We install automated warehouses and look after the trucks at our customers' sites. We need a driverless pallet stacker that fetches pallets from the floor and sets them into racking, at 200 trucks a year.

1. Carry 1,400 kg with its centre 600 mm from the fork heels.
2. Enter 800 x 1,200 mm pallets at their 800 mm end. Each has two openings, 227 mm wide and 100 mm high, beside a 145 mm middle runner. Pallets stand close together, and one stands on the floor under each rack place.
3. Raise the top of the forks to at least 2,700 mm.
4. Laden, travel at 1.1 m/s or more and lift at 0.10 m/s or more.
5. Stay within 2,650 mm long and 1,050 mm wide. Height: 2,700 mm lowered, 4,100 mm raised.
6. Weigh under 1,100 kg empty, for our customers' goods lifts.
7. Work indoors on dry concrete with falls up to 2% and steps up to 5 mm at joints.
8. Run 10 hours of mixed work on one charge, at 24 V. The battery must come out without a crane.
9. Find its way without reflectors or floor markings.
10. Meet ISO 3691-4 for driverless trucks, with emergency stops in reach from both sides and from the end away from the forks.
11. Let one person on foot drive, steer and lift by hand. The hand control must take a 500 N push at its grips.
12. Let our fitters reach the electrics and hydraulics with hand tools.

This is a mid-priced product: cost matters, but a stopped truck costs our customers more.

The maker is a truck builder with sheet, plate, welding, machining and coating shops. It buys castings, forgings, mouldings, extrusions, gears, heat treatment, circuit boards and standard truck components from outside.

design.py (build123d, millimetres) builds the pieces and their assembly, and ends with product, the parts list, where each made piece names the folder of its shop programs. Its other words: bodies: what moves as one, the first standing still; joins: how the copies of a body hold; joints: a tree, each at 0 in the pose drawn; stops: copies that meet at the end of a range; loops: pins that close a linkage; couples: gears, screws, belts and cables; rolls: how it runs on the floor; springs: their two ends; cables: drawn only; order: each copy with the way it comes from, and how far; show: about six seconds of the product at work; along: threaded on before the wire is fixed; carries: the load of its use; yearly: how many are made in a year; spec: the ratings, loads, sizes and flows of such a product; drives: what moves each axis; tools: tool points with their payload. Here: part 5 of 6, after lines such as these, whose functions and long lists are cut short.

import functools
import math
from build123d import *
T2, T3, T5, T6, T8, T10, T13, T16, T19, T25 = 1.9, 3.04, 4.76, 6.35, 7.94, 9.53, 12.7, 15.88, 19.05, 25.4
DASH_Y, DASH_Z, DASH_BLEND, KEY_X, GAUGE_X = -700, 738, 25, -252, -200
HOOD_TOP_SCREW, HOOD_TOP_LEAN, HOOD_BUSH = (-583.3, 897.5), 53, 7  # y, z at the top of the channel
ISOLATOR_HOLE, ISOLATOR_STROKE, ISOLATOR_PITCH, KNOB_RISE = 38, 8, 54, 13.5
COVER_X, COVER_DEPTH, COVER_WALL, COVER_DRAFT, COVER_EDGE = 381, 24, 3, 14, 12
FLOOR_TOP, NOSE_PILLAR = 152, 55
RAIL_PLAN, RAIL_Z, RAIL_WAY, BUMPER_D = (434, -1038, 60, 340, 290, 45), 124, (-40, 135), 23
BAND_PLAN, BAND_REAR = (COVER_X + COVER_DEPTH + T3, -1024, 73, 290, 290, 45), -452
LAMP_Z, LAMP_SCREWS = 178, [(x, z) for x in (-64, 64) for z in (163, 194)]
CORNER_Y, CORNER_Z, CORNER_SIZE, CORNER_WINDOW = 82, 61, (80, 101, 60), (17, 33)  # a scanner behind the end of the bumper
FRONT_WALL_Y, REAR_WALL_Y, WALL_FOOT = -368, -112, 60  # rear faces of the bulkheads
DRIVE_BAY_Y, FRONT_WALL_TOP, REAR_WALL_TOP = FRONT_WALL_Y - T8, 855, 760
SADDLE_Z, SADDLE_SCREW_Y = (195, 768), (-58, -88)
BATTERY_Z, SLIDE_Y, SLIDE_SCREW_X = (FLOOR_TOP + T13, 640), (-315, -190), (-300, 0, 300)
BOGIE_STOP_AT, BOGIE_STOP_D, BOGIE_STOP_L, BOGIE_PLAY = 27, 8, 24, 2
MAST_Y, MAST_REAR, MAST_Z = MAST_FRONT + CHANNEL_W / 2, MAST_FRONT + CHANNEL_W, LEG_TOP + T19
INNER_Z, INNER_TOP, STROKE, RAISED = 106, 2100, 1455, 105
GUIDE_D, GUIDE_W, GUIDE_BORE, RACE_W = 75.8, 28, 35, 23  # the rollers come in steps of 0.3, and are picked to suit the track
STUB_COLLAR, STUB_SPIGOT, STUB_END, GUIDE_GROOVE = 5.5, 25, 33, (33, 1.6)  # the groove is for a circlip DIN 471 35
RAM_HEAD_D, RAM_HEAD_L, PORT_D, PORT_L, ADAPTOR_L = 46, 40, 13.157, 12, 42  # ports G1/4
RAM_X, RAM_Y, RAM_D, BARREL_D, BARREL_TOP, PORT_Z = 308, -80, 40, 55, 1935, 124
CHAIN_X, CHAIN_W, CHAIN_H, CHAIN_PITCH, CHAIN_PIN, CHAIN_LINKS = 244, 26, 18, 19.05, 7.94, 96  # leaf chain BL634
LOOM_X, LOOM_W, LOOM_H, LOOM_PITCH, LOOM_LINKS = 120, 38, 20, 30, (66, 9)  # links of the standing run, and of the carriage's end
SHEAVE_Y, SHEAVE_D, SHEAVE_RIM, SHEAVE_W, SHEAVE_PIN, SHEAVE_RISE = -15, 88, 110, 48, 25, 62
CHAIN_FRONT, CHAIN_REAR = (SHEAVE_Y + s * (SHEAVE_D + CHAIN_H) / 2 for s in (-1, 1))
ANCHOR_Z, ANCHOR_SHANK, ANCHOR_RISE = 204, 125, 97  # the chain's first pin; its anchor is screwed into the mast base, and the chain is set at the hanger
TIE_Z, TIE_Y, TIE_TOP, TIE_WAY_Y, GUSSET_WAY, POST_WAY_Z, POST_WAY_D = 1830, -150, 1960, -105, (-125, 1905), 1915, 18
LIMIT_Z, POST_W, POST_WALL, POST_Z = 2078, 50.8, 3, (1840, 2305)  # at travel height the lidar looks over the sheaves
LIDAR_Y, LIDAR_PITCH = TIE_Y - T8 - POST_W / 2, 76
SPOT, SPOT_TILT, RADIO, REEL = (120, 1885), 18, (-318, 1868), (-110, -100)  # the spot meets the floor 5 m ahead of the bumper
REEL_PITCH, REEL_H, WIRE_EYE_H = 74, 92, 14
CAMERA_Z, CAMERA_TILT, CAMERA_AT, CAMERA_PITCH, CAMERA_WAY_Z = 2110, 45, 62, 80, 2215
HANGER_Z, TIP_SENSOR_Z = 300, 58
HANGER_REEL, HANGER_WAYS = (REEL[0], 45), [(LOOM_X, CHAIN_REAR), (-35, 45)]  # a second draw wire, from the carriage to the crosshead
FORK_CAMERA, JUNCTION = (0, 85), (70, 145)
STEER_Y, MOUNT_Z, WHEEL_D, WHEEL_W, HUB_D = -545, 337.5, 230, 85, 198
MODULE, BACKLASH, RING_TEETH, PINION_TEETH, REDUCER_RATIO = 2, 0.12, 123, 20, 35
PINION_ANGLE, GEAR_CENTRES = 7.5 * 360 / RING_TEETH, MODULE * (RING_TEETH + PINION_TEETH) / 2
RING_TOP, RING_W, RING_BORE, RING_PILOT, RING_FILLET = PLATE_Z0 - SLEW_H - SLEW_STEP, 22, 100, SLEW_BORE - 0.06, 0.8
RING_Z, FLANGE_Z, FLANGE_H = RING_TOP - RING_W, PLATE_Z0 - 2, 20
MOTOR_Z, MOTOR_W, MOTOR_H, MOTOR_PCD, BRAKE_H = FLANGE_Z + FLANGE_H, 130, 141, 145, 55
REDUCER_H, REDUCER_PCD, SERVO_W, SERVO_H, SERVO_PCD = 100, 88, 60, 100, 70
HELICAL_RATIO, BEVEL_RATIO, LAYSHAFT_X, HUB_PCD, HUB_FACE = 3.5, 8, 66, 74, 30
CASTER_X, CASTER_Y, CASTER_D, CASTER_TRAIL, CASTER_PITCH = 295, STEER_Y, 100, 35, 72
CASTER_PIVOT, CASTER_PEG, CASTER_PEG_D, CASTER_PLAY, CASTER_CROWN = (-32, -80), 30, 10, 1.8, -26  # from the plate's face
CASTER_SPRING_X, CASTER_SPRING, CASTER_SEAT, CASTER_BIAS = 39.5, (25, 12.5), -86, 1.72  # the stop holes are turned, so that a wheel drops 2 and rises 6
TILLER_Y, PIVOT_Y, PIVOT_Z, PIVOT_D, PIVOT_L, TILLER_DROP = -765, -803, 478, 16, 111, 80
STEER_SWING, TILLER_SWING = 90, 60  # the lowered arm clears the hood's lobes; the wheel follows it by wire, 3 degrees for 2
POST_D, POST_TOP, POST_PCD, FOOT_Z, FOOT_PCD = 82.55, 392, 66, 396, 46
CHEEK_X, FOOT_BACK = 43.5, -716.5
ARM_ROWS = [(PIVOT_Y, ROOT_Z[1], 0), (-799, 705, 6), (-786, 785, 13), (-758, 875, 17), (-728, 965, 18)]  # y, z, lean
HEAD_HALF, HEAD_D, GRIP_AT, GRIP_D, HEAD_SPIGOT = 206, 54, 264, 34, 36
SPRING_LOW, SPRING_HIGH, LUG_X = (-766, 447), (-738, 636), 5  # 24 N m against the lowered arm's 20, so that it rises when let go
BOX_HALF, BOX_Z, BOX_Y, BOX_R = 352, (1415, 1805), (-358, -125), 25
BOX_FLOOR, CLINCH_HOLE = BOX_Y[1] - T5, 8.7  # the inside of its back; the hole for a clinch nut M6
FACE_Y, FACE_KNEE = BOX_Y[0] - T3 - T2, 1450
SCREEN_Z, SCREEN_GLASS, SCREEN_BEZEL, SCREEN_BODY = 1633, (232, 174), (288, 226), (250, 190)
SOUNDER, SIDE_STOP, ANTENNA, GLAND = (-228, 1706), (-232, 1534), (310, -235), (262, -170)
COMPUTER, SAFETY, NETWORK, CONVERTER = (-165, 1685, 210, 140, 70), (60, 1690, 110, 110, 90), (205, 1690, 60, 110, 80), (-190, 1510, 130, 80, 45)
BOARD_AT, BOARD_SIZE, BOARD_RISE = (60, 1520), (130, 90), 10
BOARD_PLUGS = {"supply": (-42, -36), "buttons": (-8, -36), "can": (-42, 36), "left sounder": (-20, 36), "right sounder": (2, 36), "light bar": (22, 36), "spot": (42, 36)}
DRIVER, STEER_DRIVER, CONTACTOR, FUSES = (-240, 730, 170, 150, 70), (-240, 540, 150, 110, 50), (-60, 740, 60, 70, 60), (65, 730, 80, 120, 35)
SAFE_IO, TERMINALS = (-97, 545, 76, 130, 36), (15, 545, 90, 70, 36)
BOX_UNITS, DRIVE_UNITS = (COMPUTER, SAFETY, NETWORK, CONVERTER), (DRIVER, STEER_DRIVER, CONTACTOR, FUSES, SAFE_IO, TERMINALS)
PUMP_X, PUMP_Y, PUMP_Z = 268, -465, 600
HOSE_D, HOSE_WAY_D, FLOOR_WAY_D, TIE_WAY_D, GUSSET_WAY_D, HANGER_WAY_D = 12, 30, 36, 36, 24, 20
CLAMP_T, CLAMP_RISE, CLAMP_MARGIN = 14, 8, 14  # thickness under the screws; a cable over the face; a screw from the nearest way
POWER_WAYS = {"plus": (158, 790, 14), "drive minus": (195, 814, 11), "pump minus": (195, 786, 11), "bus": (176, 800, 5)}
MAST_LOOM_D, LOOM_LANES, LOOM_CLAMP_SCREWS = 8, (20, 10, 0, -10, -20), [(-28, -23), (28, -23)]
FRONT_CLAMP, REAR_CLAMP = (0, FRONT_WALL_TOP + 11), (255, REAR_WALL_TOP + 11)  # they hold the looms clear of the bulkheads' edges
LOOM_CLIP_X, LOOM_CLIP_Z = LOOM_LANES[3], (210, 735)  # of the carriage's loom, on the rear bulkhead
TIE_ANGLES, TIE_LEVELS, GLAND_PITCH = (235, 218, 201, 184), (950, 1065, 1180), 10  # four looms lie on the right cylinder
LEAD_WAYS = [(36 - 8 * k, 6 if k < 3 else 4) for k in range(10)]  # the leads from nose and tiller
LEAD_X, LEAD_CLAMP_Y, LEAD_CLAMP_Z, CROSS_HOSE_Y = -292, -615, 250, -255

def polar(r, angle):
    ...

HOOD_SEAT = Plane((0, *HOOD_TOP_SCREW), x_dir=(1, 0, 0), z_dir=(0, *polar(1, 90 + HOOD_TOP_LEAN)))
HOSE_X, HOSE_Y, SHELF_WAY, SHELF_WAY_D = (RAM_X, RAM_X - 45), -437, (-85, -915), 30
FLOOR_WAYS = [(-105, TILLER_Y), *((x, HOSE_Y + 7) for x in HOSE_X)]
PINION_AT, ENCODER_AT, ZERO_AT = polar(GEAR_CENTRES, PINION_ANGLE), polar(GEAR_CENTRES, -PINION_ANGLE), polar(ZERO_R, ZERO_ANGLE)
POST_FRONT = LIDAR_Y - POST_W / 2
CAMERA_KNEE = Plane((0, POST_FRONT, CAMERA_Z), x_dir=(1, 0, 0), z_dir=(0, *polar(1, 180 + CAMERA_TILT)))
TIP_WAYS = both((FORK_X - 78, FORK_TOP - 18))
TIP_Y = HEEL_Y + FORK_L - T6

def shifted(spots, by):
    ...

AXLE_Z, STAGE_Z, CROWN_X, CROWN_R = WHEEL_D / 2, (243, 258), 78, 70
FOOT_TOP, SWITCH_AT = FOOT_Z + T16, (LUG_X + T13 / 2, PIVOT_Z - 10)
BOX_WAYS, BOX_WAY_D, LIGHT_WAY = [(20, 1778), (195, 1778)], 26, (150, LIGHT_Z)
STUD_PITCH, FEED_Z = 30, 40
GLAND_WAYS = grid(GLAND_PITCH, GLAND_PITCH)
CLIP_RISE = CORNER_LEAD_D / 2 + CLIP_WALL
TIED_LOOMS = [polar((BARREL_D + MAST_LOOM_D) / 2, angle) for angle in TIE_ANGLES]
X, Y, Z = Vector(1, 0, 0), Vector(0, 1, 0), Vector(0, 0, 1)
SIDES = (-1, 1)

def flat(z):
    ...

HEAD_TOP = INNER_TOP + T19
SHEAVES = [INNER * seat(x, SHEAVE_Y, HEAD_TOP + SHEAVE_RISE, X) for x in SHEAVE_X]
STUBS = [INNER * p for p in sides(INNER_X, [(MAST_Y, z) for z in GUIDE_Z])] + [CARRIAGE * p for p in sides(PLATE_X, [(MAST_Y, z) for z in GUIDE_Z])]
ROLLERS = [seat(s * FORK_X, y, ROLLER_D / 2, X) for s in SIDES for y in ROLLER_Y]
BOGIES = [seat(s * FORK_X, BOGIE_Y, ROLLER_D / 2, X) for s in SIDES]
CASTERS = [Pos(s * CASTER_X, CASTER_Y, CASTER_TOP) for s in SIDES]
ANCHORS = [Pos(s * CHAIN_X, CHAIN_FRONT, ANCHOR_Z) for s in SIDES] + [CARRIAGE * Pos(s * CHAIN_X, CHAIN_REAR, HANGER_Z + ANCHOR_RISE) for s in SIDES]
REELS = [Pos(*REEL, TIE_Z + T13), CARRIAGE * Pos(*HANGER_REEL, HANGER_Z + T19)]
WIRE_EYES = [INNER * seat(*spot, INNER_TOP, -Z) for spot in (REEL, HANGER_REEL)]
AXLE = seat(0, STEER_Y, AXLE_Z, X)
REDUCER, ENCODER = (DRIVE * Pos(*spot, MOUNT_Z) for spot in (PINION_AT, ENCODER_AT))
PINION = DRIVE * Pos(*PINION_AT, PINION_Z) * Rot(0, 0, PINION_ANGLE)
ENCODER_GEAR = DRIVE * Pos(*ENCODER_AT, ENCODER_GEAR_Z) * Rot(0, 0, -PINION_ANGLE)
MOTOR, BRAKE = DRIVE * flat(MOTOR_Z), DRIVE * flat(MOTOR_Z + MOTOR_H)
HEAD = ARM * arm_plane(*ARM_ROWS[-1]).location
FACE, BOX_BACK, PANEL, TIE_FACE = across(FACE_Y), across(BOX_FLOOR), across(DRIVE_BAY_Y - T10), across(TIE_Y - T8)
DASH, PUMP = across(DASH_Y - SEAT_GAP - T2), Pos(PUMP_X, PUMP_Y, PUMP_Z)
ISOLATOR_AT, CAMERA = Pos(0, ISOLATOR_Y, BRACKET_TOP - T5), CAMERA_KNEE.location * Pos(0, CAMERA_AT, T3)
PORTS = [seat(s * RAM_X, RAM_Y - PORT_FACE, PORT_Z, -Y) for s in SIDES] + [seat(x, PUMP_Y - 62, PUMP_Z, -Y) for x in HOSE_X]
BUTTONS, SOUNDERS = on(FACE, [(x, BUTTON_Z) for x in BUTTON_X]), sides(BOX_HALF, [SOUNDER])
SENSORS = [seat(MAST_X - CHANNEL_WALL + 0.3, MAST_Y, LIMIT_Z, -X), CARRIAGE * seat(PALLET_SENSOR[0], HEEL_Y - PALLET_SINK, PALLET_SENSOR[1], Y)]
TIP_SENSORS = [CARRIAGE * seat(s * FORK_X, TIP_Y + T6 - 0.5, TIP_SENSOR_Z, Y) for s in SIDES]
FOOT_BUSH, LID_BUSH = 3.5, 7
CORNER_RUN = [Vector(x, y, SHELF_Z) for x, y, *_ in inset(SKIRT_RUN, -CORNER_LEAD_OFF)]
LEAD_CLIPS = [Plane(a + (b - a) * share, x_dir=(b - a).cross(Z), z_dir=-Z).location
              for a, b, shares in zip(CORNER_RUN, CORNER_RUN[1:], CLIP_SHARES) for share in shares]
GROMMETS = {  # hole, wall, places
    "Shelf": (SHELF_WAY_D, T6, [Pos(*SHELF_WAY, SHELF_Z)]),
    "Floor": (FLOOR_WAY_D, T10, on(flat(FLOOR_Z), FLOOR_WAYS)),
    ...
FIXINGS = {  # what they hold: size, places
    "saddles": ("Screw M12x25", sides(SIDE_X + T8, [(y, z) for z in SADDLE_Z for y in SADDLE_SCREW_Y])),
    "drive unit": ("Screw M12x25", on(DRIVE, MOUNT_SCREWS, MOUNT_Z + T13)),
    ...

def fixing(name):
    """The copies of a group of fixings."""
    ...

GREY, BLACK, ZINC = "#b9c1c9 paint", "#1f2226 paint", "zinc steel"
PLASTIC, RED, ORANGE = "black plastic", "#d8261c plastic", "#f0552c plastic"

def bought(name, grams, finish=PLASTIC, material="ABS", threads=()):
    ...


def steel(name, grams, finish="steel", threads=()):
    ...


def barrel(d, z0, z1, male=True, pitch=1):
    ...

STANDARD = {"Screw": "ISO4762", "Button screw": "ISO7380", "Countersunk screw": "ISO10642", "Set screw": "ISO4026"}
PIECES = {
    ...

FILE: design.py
    **{f"{name} bush": steel(f"flanged compression limiter M6, cut to {length}", round(1 + length / 4), ZINC)
       for name, length in (("Cover", COVER_WALL), ("Hood", HOOD_BUSH), ("Lid", LID_BUSH), ("Foot", FOOT_BUSH))},
    **{f"{name} grommet": bought(f"cable grommet for a {hole} mm hole", 3, "black rubber", "rubber EPDM") for name, (hole, *_) in GROMMETS.items()},
    "Sensor nut": steel("lock nut M18 x 1", 7, threads=barrel(18, 0, 4, False)),
    "Zero sensor nut": {"bought": "ISO4035 M12x1"},
    "Nut M16": {"bought": "ISO4032 M16"},
    **{size: {"bought": f"{STANDARD[kind]} {size.split()[-1]}", "finish": ZINC} for size, _ in FIXINGS.values() if (kind := size.rpartition(" ")[0]) in STANDARD},
    "Set screw M12x25": {"bought": "ISO4026 M12x25 with thread lock patch DIN 267-28", "finish": ZINC},  # the patch keeps a side pad as it was set
}


def copies(name, *numbers):
    return [f"{name}-{k}" for k in numbers]


def every(name, count):
    return copies(name, *range(1, count + 1))


def ones(*names):
    return [f"{name}-1" for name in names]


def twos(name, k):
    """The two copies that belong to the k-th of something."""
    return copies(name, 2 * k - 1, 2 * k)


SHEAVE_COPIES, PAD_SCREWS = ["Sheave-1", "Loom sheave-1", "Sheave-2"], fixing("side pads")
BODIES = {
    "chassis": ones("Front bulkhead"),
    "steering": ones("Slewing inner", "Ring gear", "Motor flange", "Gearbox case", "Traction stator", "Brake body", "Motor encoder") + fixing("turret")
    + fixing("traction motor") + fixing("brake") + fixing("motor encoder"),
    "drive wheel": ones("Gearbox output", "Wheel hub", "Tyre") + fixing("hub"),
    "layshaft": ones("Gearbox layshaft"),
    "traction rotor": ones("Traction rotor", "Gearbox input", "Brake disc"),
    "pinion": ones("Pinion", "Reducer output", "Pinion washer") + fixing("pinion"),
    "steering rotor": ones("Steering rotor", "Reducer input"),
    "encoder gear": ones("Encoder gear", "Encoder shaft") + fixing("encoder gear"),
    "inner mast": ones("Inner foot", "Crosshead") + every("Wire eye", 2) + every("Inner upright", 2) + every("Lift ram", 2) + every("Sheave lug", 6) + every("Sheave pin", 3)
    + every("Sheave sleeve", 3) + every("Sheave race", 6) + every("Sheave shim", 6) + every("Upright spine", 2) + every("Guide clip", 4) + every("Side pad", 4) + PAD_SCREWS[:4]
    + every("Guide stub", 4) + every("Guide race", 4) + every("Keeper", 3) + fixing("rams") + fixing("keepers"),
    "carriage": ones("Back plate", "Chain hanger", "Fork camera", "Junction box") + every("Hanger grommet", 2) + every("Roller plate", 2) + every("Fork", 2) + every("Fork tip", 2)
    + every("Fork rib", 4) + every("Tip sensor", 2) + ones("Pallet sensor", "Energy chain end") + every("Fork heel", 4) + fixing("energy chain end")
    + every("Web plate", 2) + every("Yoke bar", 2) + copies("Guide clip", 5, 6, 7, 8) + copies("Side pad", 5, 6, 7, 8) + PAD_SCREWS[4:]
    + copies("Guide stub", 5, 6, 7, 8) + copies("Guide race", 5, 6, 7, 8) + copies("Chain anchor", 3, 4) + fixing("upper anchor nuts") + fixing("lower anchor nuts")
    + copies("Height encoder", 2) + fixing("carriage encoder") + fixing("carriage units") + fixing("carriage sensor nuts"),
    "tiller foot": ones("Tiller shaft", "Foot base", "Foot back", "Spring lug", "Pivot pin", "Tiller switch", "Foot cover", "Lower foot pillar", "Upper foot pillar",
                        "Shoulder screw", "Tiller race", "Shaft nut", "Sensor magnet", "Swivel stop") + copies("Bearing inner", 9)
    + every("Foot cheek", 2) + every("Tiller stop", 2) + every("Pivot clip", 2) + every("Foot bush", 2) + fixing("foot") + fixing("foot cover") + fixing("tiller switch"),
    "tiller": ones("Tiller root", "Tail lug", "Tiller arm", "Head frame", "Head centre", "Belly button") + every("Pivot bush", 2) + every("Grip", 2)
    + every("Throttle", 2) + every("Tail", 2) + copies("Shoulder screw", 2) + fixing("arm") + fixing("head"),
    "gas spring tube": ones("Gas spring tube"),
    "gas spring rod": ones("Gas spring rod"),
    "isolator": ones("Isolator plunger", "Isolator knob"),
    **{f"caster {k}": copies("Caster fork", k) + twos("Caster spring", k) for k in (1, 2)},
    **{f"caster arm {k}": copies("Caster arm", k) for k in (1, 2)},
    **{f"bogie {k}": twos("Rocker", k) + twos("Rocker bush", k) + twos("Roller axle", k) + twos("Roller sleeve", k) + fixing("axles")[4 * k - 4:4 * k]
       + [copy for n in (2 * k - 1, 2 * k) for copy in twos("Bearing inner", n) + twos("Roller shim", n)] for k in (1, 2)},
    **{f"caster wheel {k}": copies("Caster wheel", k) for k in (1, 2)},
    **{f"load roller {k}": copies("Load roller", k) + twos("Bearing outer", k) for k in (1, 2, 3, 4)},
    **{f"sheave {k}": [copy, *twos("Sheave bearing", k)] for k, copy in enumerate(SHEAVE_COPIES, 1)},
    **{f"guide roller {k}": copies("Guide roller", k) for k in range(1, 9)},
}


def joined(how, first, *others):
    return [[first, other, how] for other in others]


def alike(how, *columns):
    return [[a, b, how] for a, b in zip(*columns)]


# All welds are MAG fillets but the forks' roots. There the bevelled shell is welded right through to the back plate, with a sealing run
# beneath and a fillet over it, 8 high and 24 long, which is ground to run out smoothly into the shell.
JOINS = [
    *joined("weld", "Front bulkhead-1", *every("Leg", 2), *ones("Battery floor", "Drive floor", "Drive deck", "Skirt"), *every("Side plate", 2), *every("Drive web", 2)),
    *joined("weld", "Rear bulkhead-1", *every("Leg", 2), *ones("Battery floor", "Skirt"), *every("Side plate", 2)),
    *joined("weld", "Drive floor-1", "Skirt-1", *every("Drive web", 2), *every("Side plate", 2)),
    *joined("weld", "Drive deck-1", "Channel plate-1", *every("Drive web", 2), *every("Hood bracket", 2)),
    *joined("weld", "Bumper shelf-1", "Skirt-1", "Bumper rail-1", *every("Lead clip", len(LEAD_CLIPS))),
    *[join for k in (1, 2) for join in joined("weld", f"Leg-{k}", *twos("Leg cheek", k))],
    *alike("press", copies("Leg cheek", 1, 4), every("Spring pin", 2)),
    *alike("press", every("Bogie pin", 2), every("Spring pin", 2)),
    *joined("tie", "Lift barrel-2", *every("Cable tie", len(TIE_LEVELS))),
    *joined("weld", "Nose band-1", "Nose deck-1"),
    *joined("glue", "Bumper rail-1", "Bumper-1"),
    *[join for k, side in ((1, "Left upright-1"), (2, "Right upright-1")) for join in
      joined("weld", side, *ones("Mast base", "Top tie"), f"Mast doubler-{k}", f"Tie gusset-{k}", f"Box strap-{k}", *twos("Mast saddle", k), *twos("Box lug", k))],
    *alike("weld", every("Mast doubler", 2), every("Corner bracket", 2)),
    *joined("weld", "Tie face-1", "Top tie-1", "Lidar post-1", *every("Tie gusset", 2)),
    *joined("weld", "Lidar post-1", "Lidar table-1", "Camera bracket-1"),
    *alike("weld", every("Inner upright", 2), every("Upright spine", 2)),
    *joined("weld", "Inner foot-1", *every("Inner upright", 2)),
    *joined("weld", "Crosshead-1", *every("Inner upright", 2), *every("Sheave lug", 6)),
    *[join for k, bearer in enumerate(every("Inner upright", 2) + every("Roller plate", 2), 1) for join in joined("weld", bearer, *twos("Guide stub", k))],
    *alike("press", every("Guide stub", 8), every("Guide race", 8)),
    *alike("snap", every("Guide stub", 8), every("Guide clip", 8)),
    *alike("press", every("Rocker", 4), every("Rocker bush", 4)),
    *alike("press", every("Leg cheek", 4), every("Bogie stop", 4)),
    *joined("weld", "Back plate-1", *every("Roller plate", 2), *every("Fork", 2), *every("Fork rib", 4), *every("Fork heel", 4), "Chain hanger-1"),
    *alike("weld", every("Fork rib", 4), every("Fork heel", 4)),
    *joined("weld", "Chain hanger-1", *every("Roller plate", 2), *every("Web plate", 2)),
    *joined("weld", "Back plate-1", *every("Web plate", 2), *every("Yoke bar", 2)),
    *[join for k in (1, 2) for join in joined("weld", f"Yoke bar-{k}", f"Web plate-{k}", f"Roller plate-{k}")],
    *alike("weld", every("Web plate", 2) + every("Roller plate", 2), copies("Fork heel", 2, 3, 1, 4)),
    *[join for k in (1, 2) for join in joined("weld", f"Fork-{k}", f"Fork tip-{k}", *twos("Fork rib", k), *twos("Fork heel", k))],
    *alike("linked", every("Lift chain", 2), every("Chain anchor", 2)),  # pinned at both ends, each pin with its split pin
    *[join for k, seats in enumerate(every("Load roller", 4), 1) for join in joined("press", seats, *twos("Bearing outer", k))],
    *[join for k, copy in enumerate(SHEAVE_COPIES, 1) for join in joined("press", copy, *twos("Sheave bearing", k))],
    *joined("press", "Tiller post-1", "Bearing outer-9", "Tiller bearing-1"),
    *joined("press", "Tiller shaft-1", "Tiller race-1", "Swivel stop-1"),
    *joined("glue", "Tiller shaft-1", "Sensor magnet-1"),
    *joined("press", "Traction rotor-1", "Gearbox input-1", "Brake disc-1"),  # push fits, driven by their keys
    *joined("press", "Steering rotor-1", "Reducer input-1"),  # a push fit, driven by its key
    *joined("weld", "Foot base-1", "Foot back-1", *every("Foot cheek", 2)),
    *joined("weld", "Foot back-1", "Spring lug-1", *every("Foot cheek", 2)),
    *alike("weld", every("Foot cheek", 2), every("Tiller stop", 2)),
    *joined("snap", "Pivot pin-1", *every("Pivot clip", 2)),
    *joined("weld", "Tiller root-1", "Tail lug-1", *every("Tail", 2)),
    *alike("press", every("Tail", 2), every("Pivot bush", 2)),
    *joined("press", "Tiller root-1", *every("Pivot bush", 2)),
    *joined("weld", "Box shell-1", "Box back-1", "Box frame-1"),
    *joined("press", "Box frame-1", *every("Clinch nut", 2)),
]


def joint(name, on, at, axis, kind="hinge", moves=None, **more):
    return {"name": name, "type": kind, "on": on, "moves": moves or name, "at": list(at), "axis": list(axis), **more}


def swing(play, radius):
    """How far a peg at that radius lets an arm turn each way."""
    return round(2 * math.degrees(math.asin(play / 2 / radius)), 2)


LIFT_RANGE, BOGIE_SWING = [-RAISED, STROKE - RAISED], swing(BOGIE_PLAY, BOGIE_STOP_AT)
CASTER_RANGE = [round(CASTER_BIAS + s * swing(CASTER_PLAY, CASTER_PEG), 2) for s in SIDES]
JOINTS = [
    joint("steer", "chassis", (0, STEER_Y, RING_TOP), Z, moves="steering", range=[-STEER_SWING, STEER_SWING]),
    joint("traction", "steering", AXLE.position, X, moves="drive wheel"),
    joint("layshaft", "steering", (LAYSHAFT_X, STEER_Y, STAGE_Z[0]), Z),
    joint("traction rotor", "steering", MOTOR.position, Z),
    joint("pinion", "chassis", PINION.position, Z),
    joint("steering rotor", "chassis", (REDUCER * flat(REDUCER_H)).position, Z),
    joint("encoder gear", "chassis", ENCODER_GEAR.position, Z),
    joint("lift", "chassis", (RAM_X, RAM_Y, BARREL_TOP), Z, "slide", "inner mast", range=LIFT_RANGE),
    joint("forks", "inner mast", STUBS[-1].position, Z, "slide", "carriage", range=LIFT_RANGE),
    joint("tiller swivel", "chassis", (0, TILLER_Y, POST_TOP), Z, moves="tiller foot", range=[-TILLER_SWING, TILLER_SWING], holds_by=ones("Swivel drag", "Tiller shaft")),
    joint("isolator", "chassis", ISOLATOR_AT.position, Z, "slide", range=[-ISOLATOR_STROKE, 0], holds_by=ones("Isolator", "Isolator plunger")),
    joint("tiller", "tiller foot", (0, PIVOT_Y, PIVOT_Z), X, range=[0, TILLER_DROP], holds_by="hand"),  # let go, the gas spring brings it upright
    joint("gas spring tube", "tiller foot", (0, *SPRING_HIGH), X),
    joint("gas spring rod", "gas spring tube", (0, *SPRING_LOW), (0, SPRING_HIGH[0] - SPRING_LOW[0], SPRING_HIGH[1] - SPRING_LOW[1]), "slide"),
    *[joint(f"caster {k}", "chassis", p.position, Z) for k, p in enumerate(CASTERS, 1)],
    *[joint(f"caster arm {k}", f"caster {k}", (p * Pos(0, *CASTER_PIVOT)).position, X, range=CASTER_RANGE) for k, p in enumerate(CASTERS, 1)],
    *[joint(f"caster wheel {k}", f"caster arm {k}", (p.position.X, CASTER_Y + CASTER_TRAIL, CASTER_D / 2), X) for k, p in enumerate(CASTERS, 1)],
    *[joint(f"bogie {k}", "chassis", p.position, X, range=[-BOGIE_SWING, BOGIE_SWING]) for k, p in enumerate(BOGIES, 1)],
    *[joint(f"load roller {k}", f"bogie {(k + 1) // 2}", p.position, X) for k, p in enumerate(ROLLERS, 1)],
    *[joint(f"sheave {k}", "inner mast", p.position, X) for k, p in enumerate(SHEAVES, 1)],
    *[joint(f"guide roller {k}", "inner mast" if k < 5 else "carriage", (p * flat(STUB_COLLAR + GUIDE_W / 2)).position, X) for k, p in enumerate(STUBS, 1)],
]
COUPLES = [
    {"follows": "layshaft", "drive": "traction", "ratio": BEVEL_RATIO, "between": ones("Gearbox layshaft", "Gearbox output"), "unit": True},
    {"follows": "traction rotor", "drive": "layshaft", "ratio": -HELICAL_RATIO, "between": ones("Gearbox input", "Gearbox layshaft"), "unit": True},
    {"follows": "pinion", "drive": "steer", "ratio": -RING_TEETH / PINION_TEETH, "between": ones("Pinion", "Ring gear")},
    {"follows": "encoder gear", "drive": "steer", "ratio": -RING_TEETH / PINION_TEETH, "between": ones("Encoder gear", "Ring gear")},
    {"follows": "steering rotor", "drive": "pinion", "ratio": REDUCER_RATIO, "between": ones("Reducer input", "Reducer output"), "unit": True},
    {"follows": "forks", "drive": "lift", "ratio": 1, "cable": True},
]
STOPS_AT = [
    {"joint": "lift", "at": LIFT_RANGE[0], "between": ones("Lift ram", "Lift barrel")},
    {"joint": "lift", "at": LIFT_RANGE[1], "between": ones("Lift ram", "Lift barrel")},
    {"joint": "tiller", "at": 0, "between": ones("Tiller root", "Tiller stop")},
    {"joint": "tiller", "at": TILLER_DROP, "between": ones("Tail", "Tiller stop")},
    *[{"joint": "isolator", "at": at, "between": ones("Isolator plunger", "Isolator")} for at in (-ISOLATOR_STROKE, 0)],
    *[{"joint": f"caster arm {k}", "at": at, "between": [f"Caster arm-{k}", f"Caster fork-{k}"]} for k in (1, 2) for at in CASTER_RANGE],
    *[{"joint": f"bogie {k}", "at": s * BOGIE_SWING, "between": [f"Rocker-{2 * k}", f"Bogie stop-{2 * k}"]} for k in (1, 2) for s in SIDES],
    *[{"joint": "tiller swivel", "at": s * TILLER_SWING, "between": ones("Tiller post", "Swivel stop")} for s in SIDES],
]


def step(names, way=None, travel=60):
    names = [names] if isinstance(names, str) else list(names)
    return {"put": names, **({"from": list(way), "travel": travel} if way else {})}


def path(names, *moves):
    return {"put": [names] if isinstance(names, str) else names, "path": [list(move) for move in moves]}


def outward(names, travel=60):
    """The first half from the left, the second from the right."""
    return [step(names[:len(names) // 2], -X, travel), step(names[len(names) // 2:], X, travel)]


def group(name, *steps):
    return {"group": name, "steps": list(steps)}


def bearings(inner, outer, k, way, sleeve=None):
    first, second = (step([f"{inner}-{n}", f"{outer}-{n}"], way * s, 30) for n, s in ((2 * k - 1, -1), (2 * k, 1)))
    return [first, step(f"{sleeve}-{k}", way, 90), second] if sleeve else [first, second]


def guides(*numbers):
    """On each stub its bearing, circlip and side pad, and from behind the pad's screw."""
    ways = [(k, X * (1 if (k - 1) // 2 % 2 else -1)) for k in numbers]
    return [s for k, way in ways for s in (step([f"Guide race-{k}", f"Guide roller-{k}"], way, 40), step(f"Guide clip-{k}", way, 20), step(f"Side pad-{k}", way, 20),
                                           step(PAD_SCREWS[k - 1], -way, 45))]


def bogie(k):
    first, second = twos("Rocker", k)
    rollers = [s for n in (2 * k - 1, 2 * k) for s in (
        step(f"Roller axle-{n}", X, 30), step(f"Roller shim-{2 * n - 1}", X, 100),
        group(f"roller {n}", step(f"Load roller-{n}"), *bearings("Bearing inner", "Bearing outer", n, X, "Roller sleeve")), step(f"@roller {n}", X, 100),
        step(f"Roller shim-{2 * n}", X, 20))]
    return [group(f"bogie {k}", step(first), *rollers, step(second, X, 20), *outward(twos("Rocker bush", k), 20), step(fixing("axles")[4 * k - 4:4 * k], Z, 20)),
            step(f"@bogie {k}", Z, 100), *outward(twos("Bogie stop", k), 30)]


ORDER = [
    # chassis weldment
    step("Front bulkhead-1"), step(every("Leg", 2), Y), step(every("Leg cheek", 4), Z, 80),
    step("Rear bulkhead-1", Z), step("Battery floor-1", Z, 750), step("Drive floor-1", -Y), step(every("Drive web", 2), -Y), step("Drive deck-1", Z),
    step(every("Hood bracket", 2), -Y), step("Channel plate-1", Z),
    *outward(every("Side plate", 2)), step("Skirt-1", -Y, 900), step("Bumper shelf-1", -Y, 900), step("Bumper rail-1", -Z),
    step(every("Lead clip", len(LEAD_CLIPS)), -Z, 150),
    group("nose", step("Nose band-1"), step("Nose deck-1", Z), step("Nose lamp-1", Y, 30), step(fixing("nose lamp"), -Y, 20)),
    step(every("Floor grommet", 3), Z, 20), step(every("Hose grommet", 2), -Y, 20),
    # cable clamps; they are drawn shut when the cables lie in them
    step(ones("Power frame", "Loom clamp") + every("Loom clip", 2), Y, 30), step(fixing("power frame") + fixing("loom clamps")[:2] + fixing("loom clips"), Y, 30),
    step(["Loom clamp-2", "Lead clamp-2"], -Y, 30), step(fixing("loom clamps")[2:] + fixing("lead clamps")[2:], -Y, 30),
    step("Lead clamp-1", Z, 30), step(fixing("lead clamps")[:2], Z, 30), step("Hose clip-1", -Z, 130), step(fixing("hose clip"), Z, 130),
    # running gear
    *bogie(1), *bogie(2), *outward(every("Bogie pin", 2), 140), step(every("Spring pin", 2), Z, 70),
    step(every("Caster shim", 2), -Z, 150),
    *[step([f"Caster plate-{k}", f"Caster fork-{k}", f"Caster arm-{k}", f"Caster wheel-{k}", *twos("Caster spring", k)], -Z, 150) for k in (1, 2)],
    step(fixing("casters"), -Z, 150),
    group("drive unit", step(ones("Gearbox case", "Gearbox input", "Gearbox layshaft", "Gearbox output")),
          step(ones("Wheel hub", "Tyre"), -X, 100), step(fixing("hub"), -X, 30),
          step("Ring gear-1", Z), step(ones("Slewing inner", "Slewing outer"), Z), step("Motor flange-1", Z), step(fixing("turret"), Z, 80),
          step("Drive plate-1", Z), step(fixing("slewing ring"), Z, 35),
          step(ones("Traction stator", "Traction rotor"), Z, 70), step(fixing("traction motor"), Z, 140),
          step(ones("Brake body", "Brake disc"), Z, 70), step(fixing("brake"), Z, 70), step("Motor encoder-1", Z, 20), step(fixing("motor encoder"), Z, 30),
          step(ones("Reducer case", "Reducer input", "Reducer output"), Z, 70), step(fixing("reducer"), Z, 30),
          step("Pinion-1", -Z, 30), step("Pinion washer-1", -Z, 10), step(fixing("pinion"), -Z, 20),
          step(ones("Steering stator", "Steering rotor"), Z, 40), step(fixing("steering motor"), Z, 100),
          step(ones("Steering encoder", "Encoder shaft"), Z, 75), step(fixing("steering encoder"), Z, 45),
          step("Encoder gear-1", -Z, 30), step(fixing("encoder gear"), Vector(*polar(1, -PINION_ANGLE)), 15), step("Zero sensor-1", Z, 70),
          step("Zero sensor nut-1", Z, 40), step(every("Guard pillar", 4), -Z, 15), step("Gear guard-1", -Z, 340), step(fixing("guard"), -Z, 20)),
    step("@drive unit", -Z, 600), step(fixing("drive unit"), Z, 30),
    # mast
    group("carriage", step("Back plate-1"), step("Chain hanger-1", -Y),
          *[s for k in (1, 2) for s in (group(f"fork {k}", step(f"Fork-{k}"), step(twos("Fork rib", k), -Z), step(twos("Fork heel", k), -Z), step(f"Fork tip-{k}", Y)),
                                        step(f"@fork {k}", -Z, 100))],
          step(every("Web plate", 2), -Y), step(every("Yoke bar", 2), -Y),
          *outward(every("Roller plate", 2)), *outward(copies("Guide stub", 5, 6, 7, 8), 20), *guides(5, 6, 7, 8), step(every("Hanger grommet", 2), Z, 30),
          step("Height encoder-2", Z, 40), step(fixing("carriage encoder"), Z, 100),
          step(ones("Fork camera", "Junction box"), -Y, 40), step(fixing("carriage units"), -Y, 35), step("Pallet sensor-1", -Y), step(every("Tip sensor", 2), Y),
          step(fixing("carriage sensor nuts"), -Y), step("Energy chain end-1", Z, 40), step(fixing("energy chain end"), Z, 20),
          step(fixing("upper anchor nuts"), Z, 30), step(copies("Chain anchor", 3, 4), Z, 100), step(fixing("lower anchor nuts"), -Z, 35)),
    group("inner mast", step("Crosshead-1"), step(every("Inner upright", 2), -Z), step("Inner foot-1", -Y), step(every("Upright spine", 2), Y), step(every("Sheave lug", 6), Z),
          *outward(every("Guide stub", 4), 20), *guides(1, 2, 3, 4),
          *[s for k, copy in enumerate(SHEAVE_COPIES, 1) for s in (group(f"sheave {k}", step(copy), *bearings("Sheave race", "Sheave bearing", k, X, "Sheave sleeve")),
              step(f"@sheave {k}", Z, 110))],
          step(every("Sheave shim", 6), Z, 80), step(copies("Sheave pin", 1, 2), -X, 90), step("Sheave pin-3", X, 90),
          step(every("Keeper", 3), Z, 40), step(fixing("keepers")[:4], -X, 25), step(fixing("keepers")[4:], X, 25),
          step(every("Wire eye", 2), -Z, 20), step("@carriage", -Z, 650)),
    group("mast", step("Mast base-1"), step(ones("Left upright", "Right upright"), Z), *outward(every("Mast doubler", 2)), *outward(every("Box strap", 2)),
          *outward(every("Corner bracket", 2)),
          step(every("Mast saddle", 4) + every("Box lug", 4), -Y), step("Top tie-1", -Y), *outward(every("Tie gusset", 2)), step("Tie face-1", -Y),
          step("Lidar post-1", -Y), step("Lidar table-1", Z), step("Camera bracket-1", -Y), step("Camera grommet-1", -Y, 20),
          step("Camera-1", CAMERA_KNEE.z_dir, 30), step(fixing("camera"), -CAMERA_KNEE.z_dir, 20),
          step(ones("Blue spot", "Radio"), -Y), step(fixing("mast units"), Y, 20), step("Height encoder-1", Z, 130), step(fixing("height encoder"), Z, 130),
          step("Lidar-1", Z), step(fixing("lidar"), -Z, 20), step("Proximity sensor-1", X), step(fixing("mast sensor nut"), X), step("Post grommet-1", Y, 20),
          step(every("Tie grommet", 2), Z, 20), step("Gusset grommet-1", X, 20),
          *outward([f"Corner {part}-{k}" for k in (1, 2) for part in ("scanner", "window")]), step(fixing("corner scanners")[:2], X, 20), step(fixing("corner scanners")[2:], -X, 20),
          step("Energy chain-1", Y, 200), step(fixing("energy chain"), Z, 20),
          *[step([f"Lift barrel-{k}", f"Lift ram-{k}"], Z, 1900) for k in (1, 2)], step(fixing("barrels"), -Z, 40), step(every("Port adaptor", 2), -Y, 20),
          step(fixing("base anchor nuts"), Z, 30), step(copies("Chain anchor", 1, 2), Z, 100),
          {"put": every("Lift chain", 2), "in_place": "threaded"},
          step("@inner mast", Z, 2100), step(fixing("rams"), Z, 40)),
    path("@mast", Y * 200, Z * 1000), step(fixing("mast"), Z, 50),
    *[path(shim, Z * (950 - z), X * 100 * s) for k, s in enumerate(SIDES, 1) for shim, z in zip(twos("Saddle shim", k), SADDLE_Z)], *outward(fixing("saddles"), 30),
    # hydraulics and electrics
    step(ones("Pump block", "Pump motor", "Oil tank"), -Y, 300), path(fixing("pump"), Y * 60, Z * 400), step(copies("Port adaptor", 3, 4), -Y, 20),
    step("Filler cap-1", Z, 100), {"put": every("Cable tie", len(TIE_LEVELS)), "in_place": "tied"},
    group("panel", step("Drive panel-1"), step(ones("Traction controller", "Steering controller", "Contactor", "Fuse holder", "Safety module", "Terminal box"), -Y),
          step(fixing("drive electrics"), -Y, 80)),
    path("@panel", -Y * 2, Z * 420), step(fixing("panel"), -Y, 120),
    group("isolator", step("Isolator bracket-1"), step(ones("Isolator", "Isolator plunger"), -Z, 40), step(fixing("isolator"), Z, 20)),
    step("@isolator", Z, 100), step(fixing("isolator bracket"), -Y, 20),
    step(every("Battery slide", 2), Z, 750), step(fixing("slides"), Z, 750), step("Battery-1", -X, 800),
    *outward(every("Battery door", 2)), step("Charge socket-1", -X), *outward(fixing("doors"), 30),
    # nose and covers
    step("Shelf grommet-1", Z, 20), step(ones("Scanner", "Scanner cap"), -Z, 40), step(fixing("scanner"), Z, 20),
    step(every("Nose pillar", 6) + every("Deck pillar", 2), Z, 20),
    path("@nose", Z * 60, -Y * 650), step("Bumper-1", -Z, 40),
    step("Deck cover-1", -Y, 450), step(fixing("deck bushes"), Z, 20), step(fixing("deck"), Z, 20), step("Nose hatch-1", Z, 20), step(fixing("nose"), Z, 20),
    path("Battery lid-1", Z * 140, -Y * 500), *outward(every("Lid bush", 2), 20),
    group("hood", step("Hood-1"), step("Dash plate-1", -Y), step(ones("Key switch", "Gauge"), -Y), step(fixing("key nut") + ones("Gauge nut"), Y, 45)),
    step("@hood", Z, 700), step(fixing("hood bushes"), -Y, 20), step("Hood bush-1", HOOD_SEAT.z_dir, 20), step(fixing("hood")[:2], -Y, 20),
    step(fixing("hood")[2:], HOOD_SEAT.z_dir, 20), step("Isolator knob-1", Z, 30),
    path(twos("Band spacer", 1), Y * 40, -X * 80), path(twos("Band spacer", 2), Y * 40, X * 80), *outward(every("Cover spacer", 4), 30),
    path("Left cover-1", Z * 70, -X * 100), path("Right cover-1", Z * 70, X * 100), *outward(fixing("side bushes"), 20), *outward(fixing("side covers"), 40),
    *outward(fixing("band"), 50), *outward(fixing("lid"), 40),
    # tiller
    group("tiller arm", step("Tiller root-1"), step("Tail lug-1", Y), step(every("Tail", 2), -Z, 70), *outward(every("Pivot bush", 2), 20),
          step("Tiller arm-1", Z, 110), step(fixing("arm"), Y, 20),
          step(ones("Head frame", "Head centre", "Belly button") + every("Grip", 2) + every("Throttle", 2), HEAD.z_axis.direction, 50),
          step(fixing("head"), HEAD.y_axis.direction, 30)),
    group("tiller foot", step("Foot base-1"), step("Foot back-1", Z), step("Spring lug-1", -Y),
          *[s for k, way in ((1, -X), (2, X)) for s in (group(f"cheek {k}", step(f"Foot cheek-{k}"), step(f"Tiller stop-{k}", -way, 20)), step(f"@cheek {k}", way))],
          step("Tiller switch-1", -Y, 120), step(fixing("tiller switch"), -Y, 20)),
    group("tiller", step("Tiller post-1"), step(["Bearing inner-9", "Bearing outer-9"], -Z, 30), step(ones("Tiller race", "Tiller bearing"), Z, 50),
          group("tiller shaft", step("Tiller shaft-1"), step("Swivel stop-1", Y, 30), step("Sensor magnet-1", -Z, 10)), step("@tiller shaft", Z, 280),
          step("Shaft nut-1", -Z, 30), step("Swivel drag-1", -X, 20),
          step("@tiller foot", Z, 30), step(fixing("foot"), Z, 35), step("@tiller arm", -Y, 100), step("Pivot pin-1", -X, 115), step(every("Pivot clip", 2), Z, 20),
          path(ones("Gas spring tube", "Gas spring rod"), -X * 10, Z * 110, -X * 100), step(every("Shoulder screw", 2), -X, 20),
          step(ones("Lower foot pillar", "Upper foot pillar"), Y, 20), step("Foot cover-1", Y, 150), step(every("Foot bush", 2), Y, 50),
          step(fixing("foot cover"), Y, 50)),
    path("@tiller", Z * 260, -Y * 400), step("Tiller sensor-1", -Z, 30), step(fixing("tiller post"), -Z, 35),
    # control box
    group("box face", step("Box face-1"), step(ones("Screen", "Screen glass"), -Y), step(fixing("screen"), Y, 15), step(every("Button", 3) + ["Stop collar-1"], -Y, 40),
          step("Stop button-1", -Y, 50), step(fixing("face nuts"), Y, 45)),
    group("box frame", step("Box frame-1"), step(every("Clinch nut", 2), Y, 10)),
    group("box", step("Box shell-1"), step("Box back-1", Y, 100), step("@box frame", -Y), step(every("Box grommet", 2), Y, 20), step("Light bar-1", -Y),
          step(fixing("light bar"), Y, 15),
          step(every("Board pillar", 4), -Y, 10), step("Interface board-1", -Y, 260), step(fixing("board"), -Y, 15),
          step(ones("Computer", "Safety controller", "Network switch", "Converter"), -Y, 260), step(fixing("box units"), -Y, 15),
          step(ones("Antenna", "Gland"), -Z, 20), step(ones("Antenna nut", "Gland nut"), Z, 20),
          *outward(every("Sounder", 2), 40), *outward(copies("Stop collar", 2, 3), 10), *outward(copies("Stop button", 2, 3), 50),
          step(fixing("side nuts")[::2], X, 45), step(fixing("side nuts")[1::2], -X, 45),
          step("@box face", -Y), step(every("Latch", 2), -Y, 10), step(fixing("latches"), -Y, 20)),
    step("@box", -Y, 200), *outward(fixing("box"), 60), step(every("Box buffer", 2), -Z, 100), *outward(fixing("buffers"), 35),
]


def cable(d, finish, *way, bend=3.6):
    """A run round corners (x, y, z); a name among them is the body that carries the corners after it."""
    bodies, corners, body = [], [], "chassis"
    for item in way:
        if isinstance(item, str):
            body = item
        else:
            bodies.append(body)
            corners.append(Vector(*item))
    legs = [(b - a).normalized() for a, b in zip(corners, corners[1:])]
    through = [(bodies[0], corners[0], legs[0])]
    for body, corner, into, out in zip(bodies[1:], corners[1:], legs, legs[1:]):
        reach = bend * d * math.tan(math.radians(into.get_angle(out)) / 2)
        through += [(body, corner - into * reach, into), (body, corner + out * reach, out)]
    through.append((bodies[-1], corners[-1], legs[-1]))
    kept = [p for p, before in zip(through, [None, *through]) if not before or (p[1] - before[1]).length > 0.5]
    return {"d": d, "finish": finish, "through": [[body, [round(v, 2) for v in at], [round(v, 4) for v in heading]] for body, at, heading in kept]}


def stud(unit, x):
    """Tip of a stud on the drive panel, x from its unit's middle."""
    return Vector(unit[0] + x, DRIVE_BAY_Y - T10 - unit[4] - 12, unit[1])


def plug(unit, x, edge=-1):
    """A socket on a unit's lower edge, or on its upper one."""
    back = BOX_FLOOR if unit in BOX_UNITS else DRIVE_BAY_Y - T10
    return Vector(unit[0] + x, back - 23, unit[1] + edge * (unit[3] / 2 + 8))


def front(unit, x, z):
    """A socket in a unit's face."""
    back = BOX_FLOOR if unit in BOX_UNITS else DRIVE_BAY_Y - T10
    return Vector(unit[0] + x, back - unit[4], unit[1] + z)


def flank(unit, side, z):
    """A socket in a unit's left or right side, at a height."""
    return lead(plug(unit, side * unit[2] / 2), z=z)


def header(name, x=0):
    return (BOX_BACK * Pos(*BOARD_AT, BOARD_RISE + 1.6) * Pos(*BOARD_PLUGS[name]) * Pos(x, 0)).position


def lead(start, x=None, y=None, z=None):
    """The corner that is reached from a point along the axes given."""
    return Vector(*(old if new is None else new for old, new in zip(start, (x, y, z))))


def out(start, **to):
    return start, lead(start, **to)


def into(end, **source):
    return lead(end, **source), end


PLUS, MINUS, SHEATH, PHASE, DATA, SAFE = "red rubber", "black rubber", "#2c2f33 rubber", "#e2701c rubber", "#3f7d52 rubber", "#d9b81c rubber"
SHEAVE_Z, PLUG_Z, MOTOR_TOP = HEAD_TOP + SHEAVE_RISE + RAISED, BATTERY_Z[1] + 36, MOTOR_Z + MOTOR_H
ISOLATOR_SIDE = [(ISOLATOR_AT * Pos(s * 46, s * 16, -36)).position for s in (1, -1)]
LUG, LOOM_Z = Vector(0, 6, -7), FRONT_CLAMP[1]  # a lug that leaves its stud downward; the looms' height over the bulkhead
LANE_Y = DRIVE_BAY_Y - T10 - SAFE_IO[4] - 21  # leads run across here, between the panel's units and the motor
JUNCTION_TOP = JUNCTION[1] + 22 + 2 * RAISED
SERVO_X, SERVO_Y, ENCODER_Y = REDUCER.position.X, REDUCER.position.Y, ENCODER.position.Y


def over_sheave(x):
    r = CHAIN_REAR - SHEAVE_Y
    return [["inner mast", [x, SHEAVE_Y - r * c, SHEAVE_Z + r * s], [0, s, c]] for c, s in (polar(1, a) for a in (0, 45, 90, 135, 180))]


def chain(x, d, finish, start, end):
    """The part of a chain that winds over its sheave, from the standing run down to the carriage."""
    return {"d": d, "finish": finish, "through": [["chassis", [x, CHAIN_FRONT, start], [0, 0, 1]], *over_sheave(x), ["carriage", [x, CHAIN_REAR, end], [0, 0, -1]]]}


def from_battery(way, y):
    """Up from the battery's plug, to the height of a way in the power frame."""
    x, z, _ = POWER_WAYS[way]
    return out(Vector(x, y, PLUG_Z), z=z)


def past_frame(way, y):
    x, z, _ = POWER_WAYS[way]
    return x, y, z


def carriage_loom():
    """Down the rear bulkhead; it lies in the energy chain from the mast base to the hanger."""
    start, x, y, foot = plug(TERMINALS, LOOM_CLIP_X - TERMINALS[0], 1), LOOM_CLIP_X, REAR_WALL_Y + CLAMP_RISE, MAST_Z + 26
    below = cable(MAST_LOOM_D, SHEATH, *out(start, z=LOOM_Z), (x, -338, LOOM_Z), (x, -270, 810), (x, y, 810), (x, y, foot),
                  (LOOM_X - 65, CHAIN_FRONT, foot), (LOOM_X, CHAIN_FRONT, foot), (LOOM_X, CHAIN_FRONT, TIE_TOP))
    above = cable(MAST_LOOM_D, SHEATH, "carriage", (LOOM_X, CHAIN_REAR, 560), (LOOM_X, CHAIN_REAR, 470), (JUNCTION[0], 125, 420), (JUNCTION[0], 125, JUNCTION_TOP))
    return {**below, "through": below["through"] + over_sheave(LOOM_X) + above["through"]}


def mast_loom(k, finish, *inside, start=()):
    """From the terminal box, unless another start is given, through the clamps on both bulkheads, tied up the right cylinder, and through the gland."""
    start = start or [plug(TERMINALS, LOOM_LANES[k] - TERMINALS[0], 1)]
    lane, side, y, low = lead(start[-1], z=LOOM_Z), REAR_CLAMP[0] + LOOM_LANES[k], -324 + 10 * k, REAR_CLAMP[1]
    tied, gland = shifted(TIED_LOOMS, (RAM_X, RAM_Y))[k], shifted(GLAND_WAYS, GLAND)[(2, 3, 0, 1)[k]]
    return cable(MAST_LOOM_D, finish, *start, lane, lead(lane, y=y), (side, y, LOOM_Z), (side, -180, low), (side, -94, low), (side, -94, 815),
                 (*tied, TIE_LEVELS[0] - 15), (*tied, TIE_LEVELS[-1] + 20), (*gland, 1370), *into(Vector(*inside[0]), x=gland[0], y=gland[1]), *inside[1:], bend=3.2)


def from_nose(level, lane, finish, *start, to):
    """Along the floor, left of the drive unit, and up the bulkhead, through a clamp on each, to a socket on the panel."""
    x, d = LEAD_WAYS[lane]
    side, z, floor, wall, turn = LEAD_X + x, 176 + 7 * level, FLOOR_TOP + CLAMP_RISE, DRIVE_BAY_Y - CLAMP_RISE, 370 + 7 * lane
    return cable(d, finish, *start, (-120, -772 + 6 * level, z), (side, -720, z), (side, -655, floor), (side, wall, floor), (side, wall, 290), (side, to.Y, 335),
                 (side, to.Y, turn), *into(to, z=turn))

def corner_lead(k, s):
    """In its clips under the bumper's shelf, round the skirt to the nose."""
    _, side, corner = (point - Z * CLIP_RISE for point in CORNER_RUN[::-s][:3])
    way_x, way_y = SHELF_WAY
    return from_nose(7 + k, 7 + k, SAFE, lead(side, y=CORNER_Y - CORNER_SIZE[0] / 2), side, corner, lead(corner, x=way_x + s * 55),
                     (way_x + s * 5, way_y + 8, 122), (way_x + s * 5, way_y + 8, 182), (way_x + s * 10, -850, 200), to=plug(SAFE_IO, -10 - 10 * k))


def from_dash(k, finish, x, z, depth, to):
    """Hangs in a loop, so that the hood lifts right off before it is unplugged."""
    side = -310 + 12 * k
    return cable(5, finish, *out((DASH * Pos(x, DASH_Z + z, -depth)).position, y=-620), (side, -620, 290), (side, -540, 290), (side + 20, -520, to.Z),
                 (-160, LANE_Y, to.Z), *into(to, y=LANE_Y))


def service_loop(k, x):
    """One loose turn round the tiller's post, which pays out 200 as the arm is lowered and swung."""
    r, z = POST_D / 2 + 14, 306 - 9 * k
    return ["tiller foot", (x, TILLER_Y - 73, 412), (x, TILLER_Y - r, 370), "chassis", (x, TILLER_Y - r, z), (r, TILLER_Y - r, z - 20), (r, TILLER_Y + r, z - 40),
            (-r, TILLER_Y + r, z - 60), (-r, TILLER_Y - 35, z - 80)]


def tiller_core(k, finish):
    """In a braided sleeve from the root down."""
    x = 6 - 12 * k
    arm = [(x, y, z) for y, z, _ in ARM_ROWS[3:0:-1]]
    return from_nose(2 - k, k, finish, "tiller", (HEAD * Pos(x, 0, -HEAD_SPIGOT)).position, *arm, (x, PIVOT_Y, 630), (x, PIVOT_Y, 535), (x, PIVOT_Y - 16, 500),
                     (x, PIVOT_Y - 16, 432), *service_loop(k, x), to=plug(TERMINALS, 24 - 16 * k))


def from_mast_top(d, finish, way, dx, *start, to):
    """Down through the top tie and into the back of the box."""
    x, z = BOX_WAYS[way]
    return cable(d, finish, *start, (x + dx, TIE_WAY_Y, start[-1][2]), (x + dx, TIE_WAY_Y, z), *to)


def behind(unit, y):
    return out(Vector(unit[0], TIE_Y - T8, unit[1] + 22), y=y)


CABLES = [
    # power
    cable(14, PLUS, *from_battery("plus", -237), past_frame("plus", -442), *into(ISOLATOR_SIDE[0], x=120), bend=3.2),
    cable(14, PLUS, *out(ISOLATOR_SIDE[1], x=-95), lead(ISOLATOR_SIDE[1], x=-95, z=800), *into(stud(CONTACTOR, -15), y=ISOLATOR_SIDE[1].Y), bend=3.2),
    cable(14, PLUS, *out(stud(CONTACTOR, 15), y=-505), *into(stud(FUSES, 0) + Z * FEED_Z, y=-505), bend=3.2),
    cable(11, PLUS, *out(stud(FUSES, -30) + LUG, z=668), lead(stud(DRIVER, 60) + LUG, x=-100, z=668), *into(stud(DRIVER, 60) + LUG, z=668)),
    cable(6, PLUS, *out(stud(FUSES, 0) + LUG, z=640), *into(stud(STEER_DRIVER, 15) + (0, 6, 7), z=640)),
    cable(11, PLUS, *out(stud(FUSES, 30) + LUG, z=665), (130, -490, 665), *into(Vector(PUMP_X - 62, PUMP_Y - 52, 730), x=150)),
    cable(4, PLUS, *out(stud(CONTACTOR, -15) + (0, 6, 7), z=832), (FUSES[0], -450, 832), *into(plug(FUSES, 0, 1), z=832)),
    cable(11, MINUS, *from_battery("drive minus", -222), past_frame("drive minus", -424), (-60, -424, 814), (-120, -463, 814),
          *into(stud(DRIVER, 30) + (0, 4.5, 7), z=814)),
    cable(11, MINUS, *from_battery("pump minus", -250), past_frame("pump minus", -395), (PUMP_X - 41.1, PUMP_Y + 39.5, 786)),
    cable(6, MINUS, *out(stud(DRIVER, 30) + LUG, z=640), *into(stud(STEER_DRIVER, -15) + (0, 6, 7), z=580)),
    cable(4, PLUS, plug(FUSES, -24), plug(TERMINALS, 26, 1)),
    cable(4, MINUS, *out(stud(STEER_DRIVER, -15), y=-470), (-150, -470, STEER_DRIVER[1]), (-70, LANE_Y, STEER_DRIVER[1]), *into(front(TERMINALS, -30, -5), y=LANE_Y)),
    # drive unit
    *[cable(9, PHASE, *out(stud(DRIVER, -30 * k), y=STEER_Y + 12 - 12 * k), (0, STEER_Y + 12 - 12 * k, DRIVER[1]), (0, STEER_Y + 12 - 12 * k, 660),
            "steering", *into(Vector(18 - 18 * k, STEER_Y + 74, MOTOR_TOP), z=560)) for k in range(3)],
    cable(6, SHEATH, *out(plug(DRIVER, 0), z=620), (-240, -500, 620), (-120, -530, 620), (0, STEER_Y, 620), "steering", (0, STEER_Y, MOTOR_TOP + BRAKE_H + 26)),
    cable(4, SAFE, *out(front(SAFE_IO, -25, 57), y=STEER_Y + 10), (0, STEER_Y + 10, SAFE_IO[1] + 57), "steering", (0, STEER_Y + 10, MOTOR_TOP + BRAKE_H + 26)),
    cable(4, SHEATH, *out(front(SAFE_IO, -10, 47), y=STEER_Y - 14), (0, STEER_Y - 14, SAFE_IO[1] + 47), "steering",
          *into(Vector(0, STEER_Y - 41, MOTOR_TOP + BRAKE_H), z=570)),
    cable(8, PHASE, *out(plug(STEER_DRIVER, 42), z=446), (-140, -428, 446), (60, -428, 446), *into(Vector(SERVO_X, SERVO_Y + SERVO_W / 2, 510), y=-408)),
    cable(5, SAFE, *out(front(SAFE_IO, 25, -50), y=LANE_Y), (60, LANE_Y, SAFE_IO[1] - 50), (120, LANE_Y, 425), (185, LANE_Y, 425), (185, ENCODER_Y, 425),
          *into(Vector(SERVO_X, ENCODER_Y, MOUNT_Z + 42), z=425)),
    cable(4, SHEATH, *out(plug(STEER_DRIVER, 18), z=450), (-200, -470, 450), *into(Vector(ZERO_AT[0], STEER_Y + ZERO_AT[1], RING_Z + 84), z=450)),
    # hydraulics; the hoses are DN6 to SAE 100R7, 19 MPa, least bend radius 35
    cable(5, SHEATH, *out(front(SAFE_IO, 25, 47), y=LANE_Y), (100, LANE_Y, SAFE_IO[1] + 47), *into(Vector(PUMP_X - 104, PUMP_Y - 25, PUMP_Z), x=130)),
    cable(5, SHEATH, *out(front(SAFE_IO, 25, 57), y=LANE_Y), (80, LANE_Y, SAFE_IO[1] + 57), (150, -540, 660), *into(Vector(PUMP_X - 48, PUMP_Y - 60, PUMP_Z + 95), z=660)),
    *[cable(HOSE_D, MINUS, *out((port * flat(ADAPTOR_L)).position, y=-616), (x, -616, 325), (x, HOSE_Y, 325), (x, HOSE_Y, PORT_Z), *way, (barrel_port * flat(ADAPTOR_L)).position)
      for x, port, barrel_port, way in zip(HOSE_X, PORTS[2:], PORTS[1::-1], ([], [(HOSE_X[1], CROSS_HOSE_Y, PORT_Z), (-RAM_X, CROSS_HOSE_Y, PORT_Z)]))],
    # cut-off paths: the contactor's coil and mirror contact, and safe torque off of each drive
    cable(5, SAFE, plug(SAFE_IO, 22, 1), plug(CONTACTOR, -15)),
    cable(6, SAFE, *out(plug(SAFE_IO, -22, 1), z=700), flank(DRIVER, 1, 700)),
    cable(5, SAFE, flank(SAFE_IO, -1, 530), flank(STEER_DRIVER, 1, 530)),
    # bus and control supply
    cable(5, DATA, *out(plug(DRIVER, 48, 1), z=838), *into(plug(SAFE_IO, -11, 1), z=838)),
    cable(5, DATA, flank(STEER_DRIVER, 1, 560), flank(SAFE_IO, -1, 560)),
    cable(6, DATA, flank(SAFE_IO, 1, TERMINALS[1]), flank(TERMINALS, -1, TERMINALS[1])),
    cable(5, DATA, *from_battery("bus", -237), past_frame("bus", -404), (140, -404, 740), *into(flank(TERMINALS, 1, TERMINALS[1]), x=140)),
    # the key switch's supply contact and its two mode contacts, and the gauge
    from_dash(0, SHEATH, KEY_X - 4, 4, 30, front(TERMINALS, -30, 22)), from_dash(1, SAFE, KEY_X + 4, -4, 30, front(SAFE_IO, -25, 13)),
    from_dash(2, SHEATH, GAUGE_X, 0, 40, front(TERMINALS, -30, 4)),
    # tiller head, tiller switch and tiller sensor; nose scanner (data and safety), bumper, nose lamp and corner scanners
    tiller_core(0, MINUS), tiller_core(1, PLUS),
    from_nose(0, 4, SAFE, "tiller foot", *out(Vector(SWITCH_AT[0], FOOT_BACK - 5, SWITCH_AT[1] - 15), z=424), (-18, FOOT_BACK - 5, 424), (-18, TILLER_Y - 50, 424),
              *service_loop(2, -18), to=plug(SAFE_IO, 20)),
    from_nose(3, 9, SHEATH, (-25, TILLER_Y, 120), (FLOOR_WAYS[0][0] + 8, TILLER_Y, 120), (FLOOR_WAYS[0][0] + 8, TILLER_Y, 197), to=plug(STEER_DRIVER, -40)),
    from_nose(4, 2, DATA, (-51, SHELF_WAY[1], 118), (*SHELF_WAY, 118), (*SHELF_WAY, 178), (SHELF_WAY[0], -850, 184), to=plug(TERMINALS, -8)),
    from_nose(9, 5, SAFE, (-51, -922, 108), (-79, -922, 108), (-79, -922, 192), (-76, -850, 216), to=plug(SAFE_IO, 10)),
    from_nose(5, 6, SAFE, *out(Vector(RAIL_WAY[0], RAIL_PLAN[1], RAIL_WAY[1]), y=-1012), (-92, -1000, RAIL_WAY[1]), (-92, -919, 128), (-92, -919, 180),
              (-112, -850, 196), to=plug(SAFE_IO, 0)),
    from_nose(6, 3, SHEATH, *out(Vector(-30, BAND_PLAN[1] + T3 + 14, LAMP_Z), y=-960), (-60, -870, 192), to=plug(TERMINALS, -24)),
    *[corner_lead(k, s) for k, s in enumerate(SIDES)],
    # mast and carriage
    *[chain(s * CHAIN_X, 17, "blackened steel", ANCHOR_Z + CHAIN_LINKS * CHAIN_PITCH + CHAIN_H / 2, ANCHORS[2].position.Z + 9) for s in SIDES],
    chain(LOOM_X, LOOM_H - 1, PLASTIC, MAST_Z + LOOM_LINKS[0] * LOOM_PITCH, HANGER_Z + T19 + LOOM_LINKS[1] * LOOM_PITCH + 2 * RAISED),
    carriage_loom(),
    *[cable(1, "stainless steel", body, (reel * flat(REEL_H)).position, "inner mast", (eye * flat(WIRE_EYE_H)).position)
      for body, reel, eye in zip(("chassis", "carriage"), REELS, WIRE_EYES)],
    cable(5, SAFE, "carriage", *out((REELS[1] * Pos(26, 0, 40)).position, x=HANGER_WAYS[1][0]), (*HANGER_WAYS[1], 450),
          *into(Vector(JUNCTION[0] - 22, 125, JUNCTION_TOP), z=410)),
    *[cable(4, SHEATH, "carriage", *out((p * flat(-55)).position, y=TIP_Y - 90), (x, TIP_Y - 160, z + 2 * RAISED), (x, 120, z + 2 * RAISED), *end)
      for p, (x, z), end in zip(TIP_SENSORS, TIP_WAYS, (into(Vector(JUNCTION[0] - 35, 120, 340), x=TIP_WAYS[0][0]),
                                                       into(Vector(JUNCTION[0] + 20, 120, 333), z=TIP_WAYS[1][1] + 2 * RAISED)))],
    cable(5, DATA, "carriage", (35, 125, 295), *into(Vector(JUNCTION[0] - 10, 125, 333), z=295)),
    cable(4, SHEATH, "carriage", *out((SENSORS[1] * flat(-55)).position, y=82), *into(Vector(JUNCTION[0] - 15, 110, 360), y=82)),
    mast_loom(0, SHEATH, (245, -225, 1455), (-100, -215, 1455), *into(front(CONVERTER, 0, 0), y=-215)),
    mast_loom(1, DATA, *into(plug(NETWORK, 10), z=1595)),
    mast_loom(2, "#6b3fa0 rubber", (170, -250, 1520), (-40, -245, 1560), *into(front(COMPUTER, 70, -50), y=-245)),
    mast_loom(3, SAFE, (170, -200, 1560), *into(plug(SAFETY, 30), z=1585), start=out(flank(SAFE_IO, 1, 598), x=LOOM_LANES[4])),
    from_mast_top(5, DATA, 0, -8, (0, LIDAR_Y, POST_Z[1] + T6), (-3, LIDAR_Y, POST_WAY_Z), (-3, -135, POST_WAY_Z),
                  to=[(12, -175, 1778), (-60, -190, 1790), *into(plug(COMPUTER, 60, 1), z=1790)]),
    from_mast_top(5, DATA, 0, 0, (CAMERA * Pos(0, 22)).position, (0, POST_FRONT - 14, CAMERA_WAY_Z), (0, LIDAR_Y - 7, CAMERA_WAY_Z),
                  (3, LIDAR_Y - 7, POST_WAY_Z), (3, -135, POST_WAY_Z), to=[(20, -190, 1778), (-70, -205, 1790), *into(plug(COMPUTER, 40, 1), z=1790)]),
    from_mast_top(5, DATA, 0, 8, *behind(RADIO, -135), (-20, -135, RADIO[1] + 22),
                  to=[(28, -170, 1778), (150, -170, 1778), *into(plug(NETWORK, -14, 1) + (0, -6, 0), z=1778)]),
    from_mast_top(5, SAFE, 1, -7, (REEL[0] + 26, REEL[1], 1870), (-40, -116, 1870), (140, -116, 1870),
                  to=[(188, -226, 1778), (150, -250, 1745), *into(front(SAFETY, 30, 30), y=-250)]),
    from_mast_top(4, SHEATH, 1, 0, *behind(SPOT, -132), (165, -132, SPOT[1] + 22), to=[(195, -240, 1778), (150, -240, 1600), *into(header("spot"), y=-240)]),
    from_mast_top(4, SHEATH, 1, 7, *out((SENSORS[0] * flat(-42)).position, x=425), (425, *GUSSET_WAY), (260, *GUSSET_WAY),
                  to=[(202, -175, 1778), (170, -205, 1792), (110, -195, 1792), *into(plug(SAFETY, 30, 1), z=1792)]),
    # control box
    cable(5, PLUS, plug(CONVERTER, 0, 1), plug(COMPUTER, -25)),
    cable(5, PLUS, *out(plug(CONVERTER, 20, 1), z=1582), (-30, -151, 1582), *into(plug(SAFETY, -30), z=1600)),
    cable(5, PLUS, *out(plug(CONVERTER, 20), z=1438), (150, -151, 1438), *into(plug(NETWORK, -14), z=1560)),
    cable(5, PLUS, *out(plug(CONVERTER, 36), z=1436), (-125, -195, 1436), (-60, -195, 1484), *into(header("supply"), y=-195)),
    cable(5, DATA, *out(plug(COMPUTER, -20, 1), z=1790), (-185, -245, 1790), (225, -255, 1790), (217, -190, 1790), *into(plug(NETWORK, 12, 1), z=1790)),
    cable(5, DATA, *out(plug(COMPUTER, 62), z=1588), (-70, -190, 1570), *into(header("can"), y=-190)),
    cable(5, DATA, flank(SAFETY, 1, SAFETY[1]), flank(NETWORK, -1, SAFETY[1])),
    cable(4, SAFE, *out((BUTTONS[2] * Pos(0, 7, -30)).position, y=-305), *into(front(SAFETY, -15, -10), y=-285)),
    cable(6, SHEATH, *out(plug(COMPUTER, 30), z=1585), (-135, -260, 1585), *into(Vector(-60, FACE_Y + 42, SCREEN_Z), y=-270)),
    cable(4, SHEATH, *out(Vector(*ANTENNA, BOX_Z[0] + 12), z=1460), (200, -280, 1460), (-200, -280, 1520),
          *into(Vector(COMPUTER[0] - 100, BOX_FLOOR - COMPUTER[4], 1640), y=-240)),
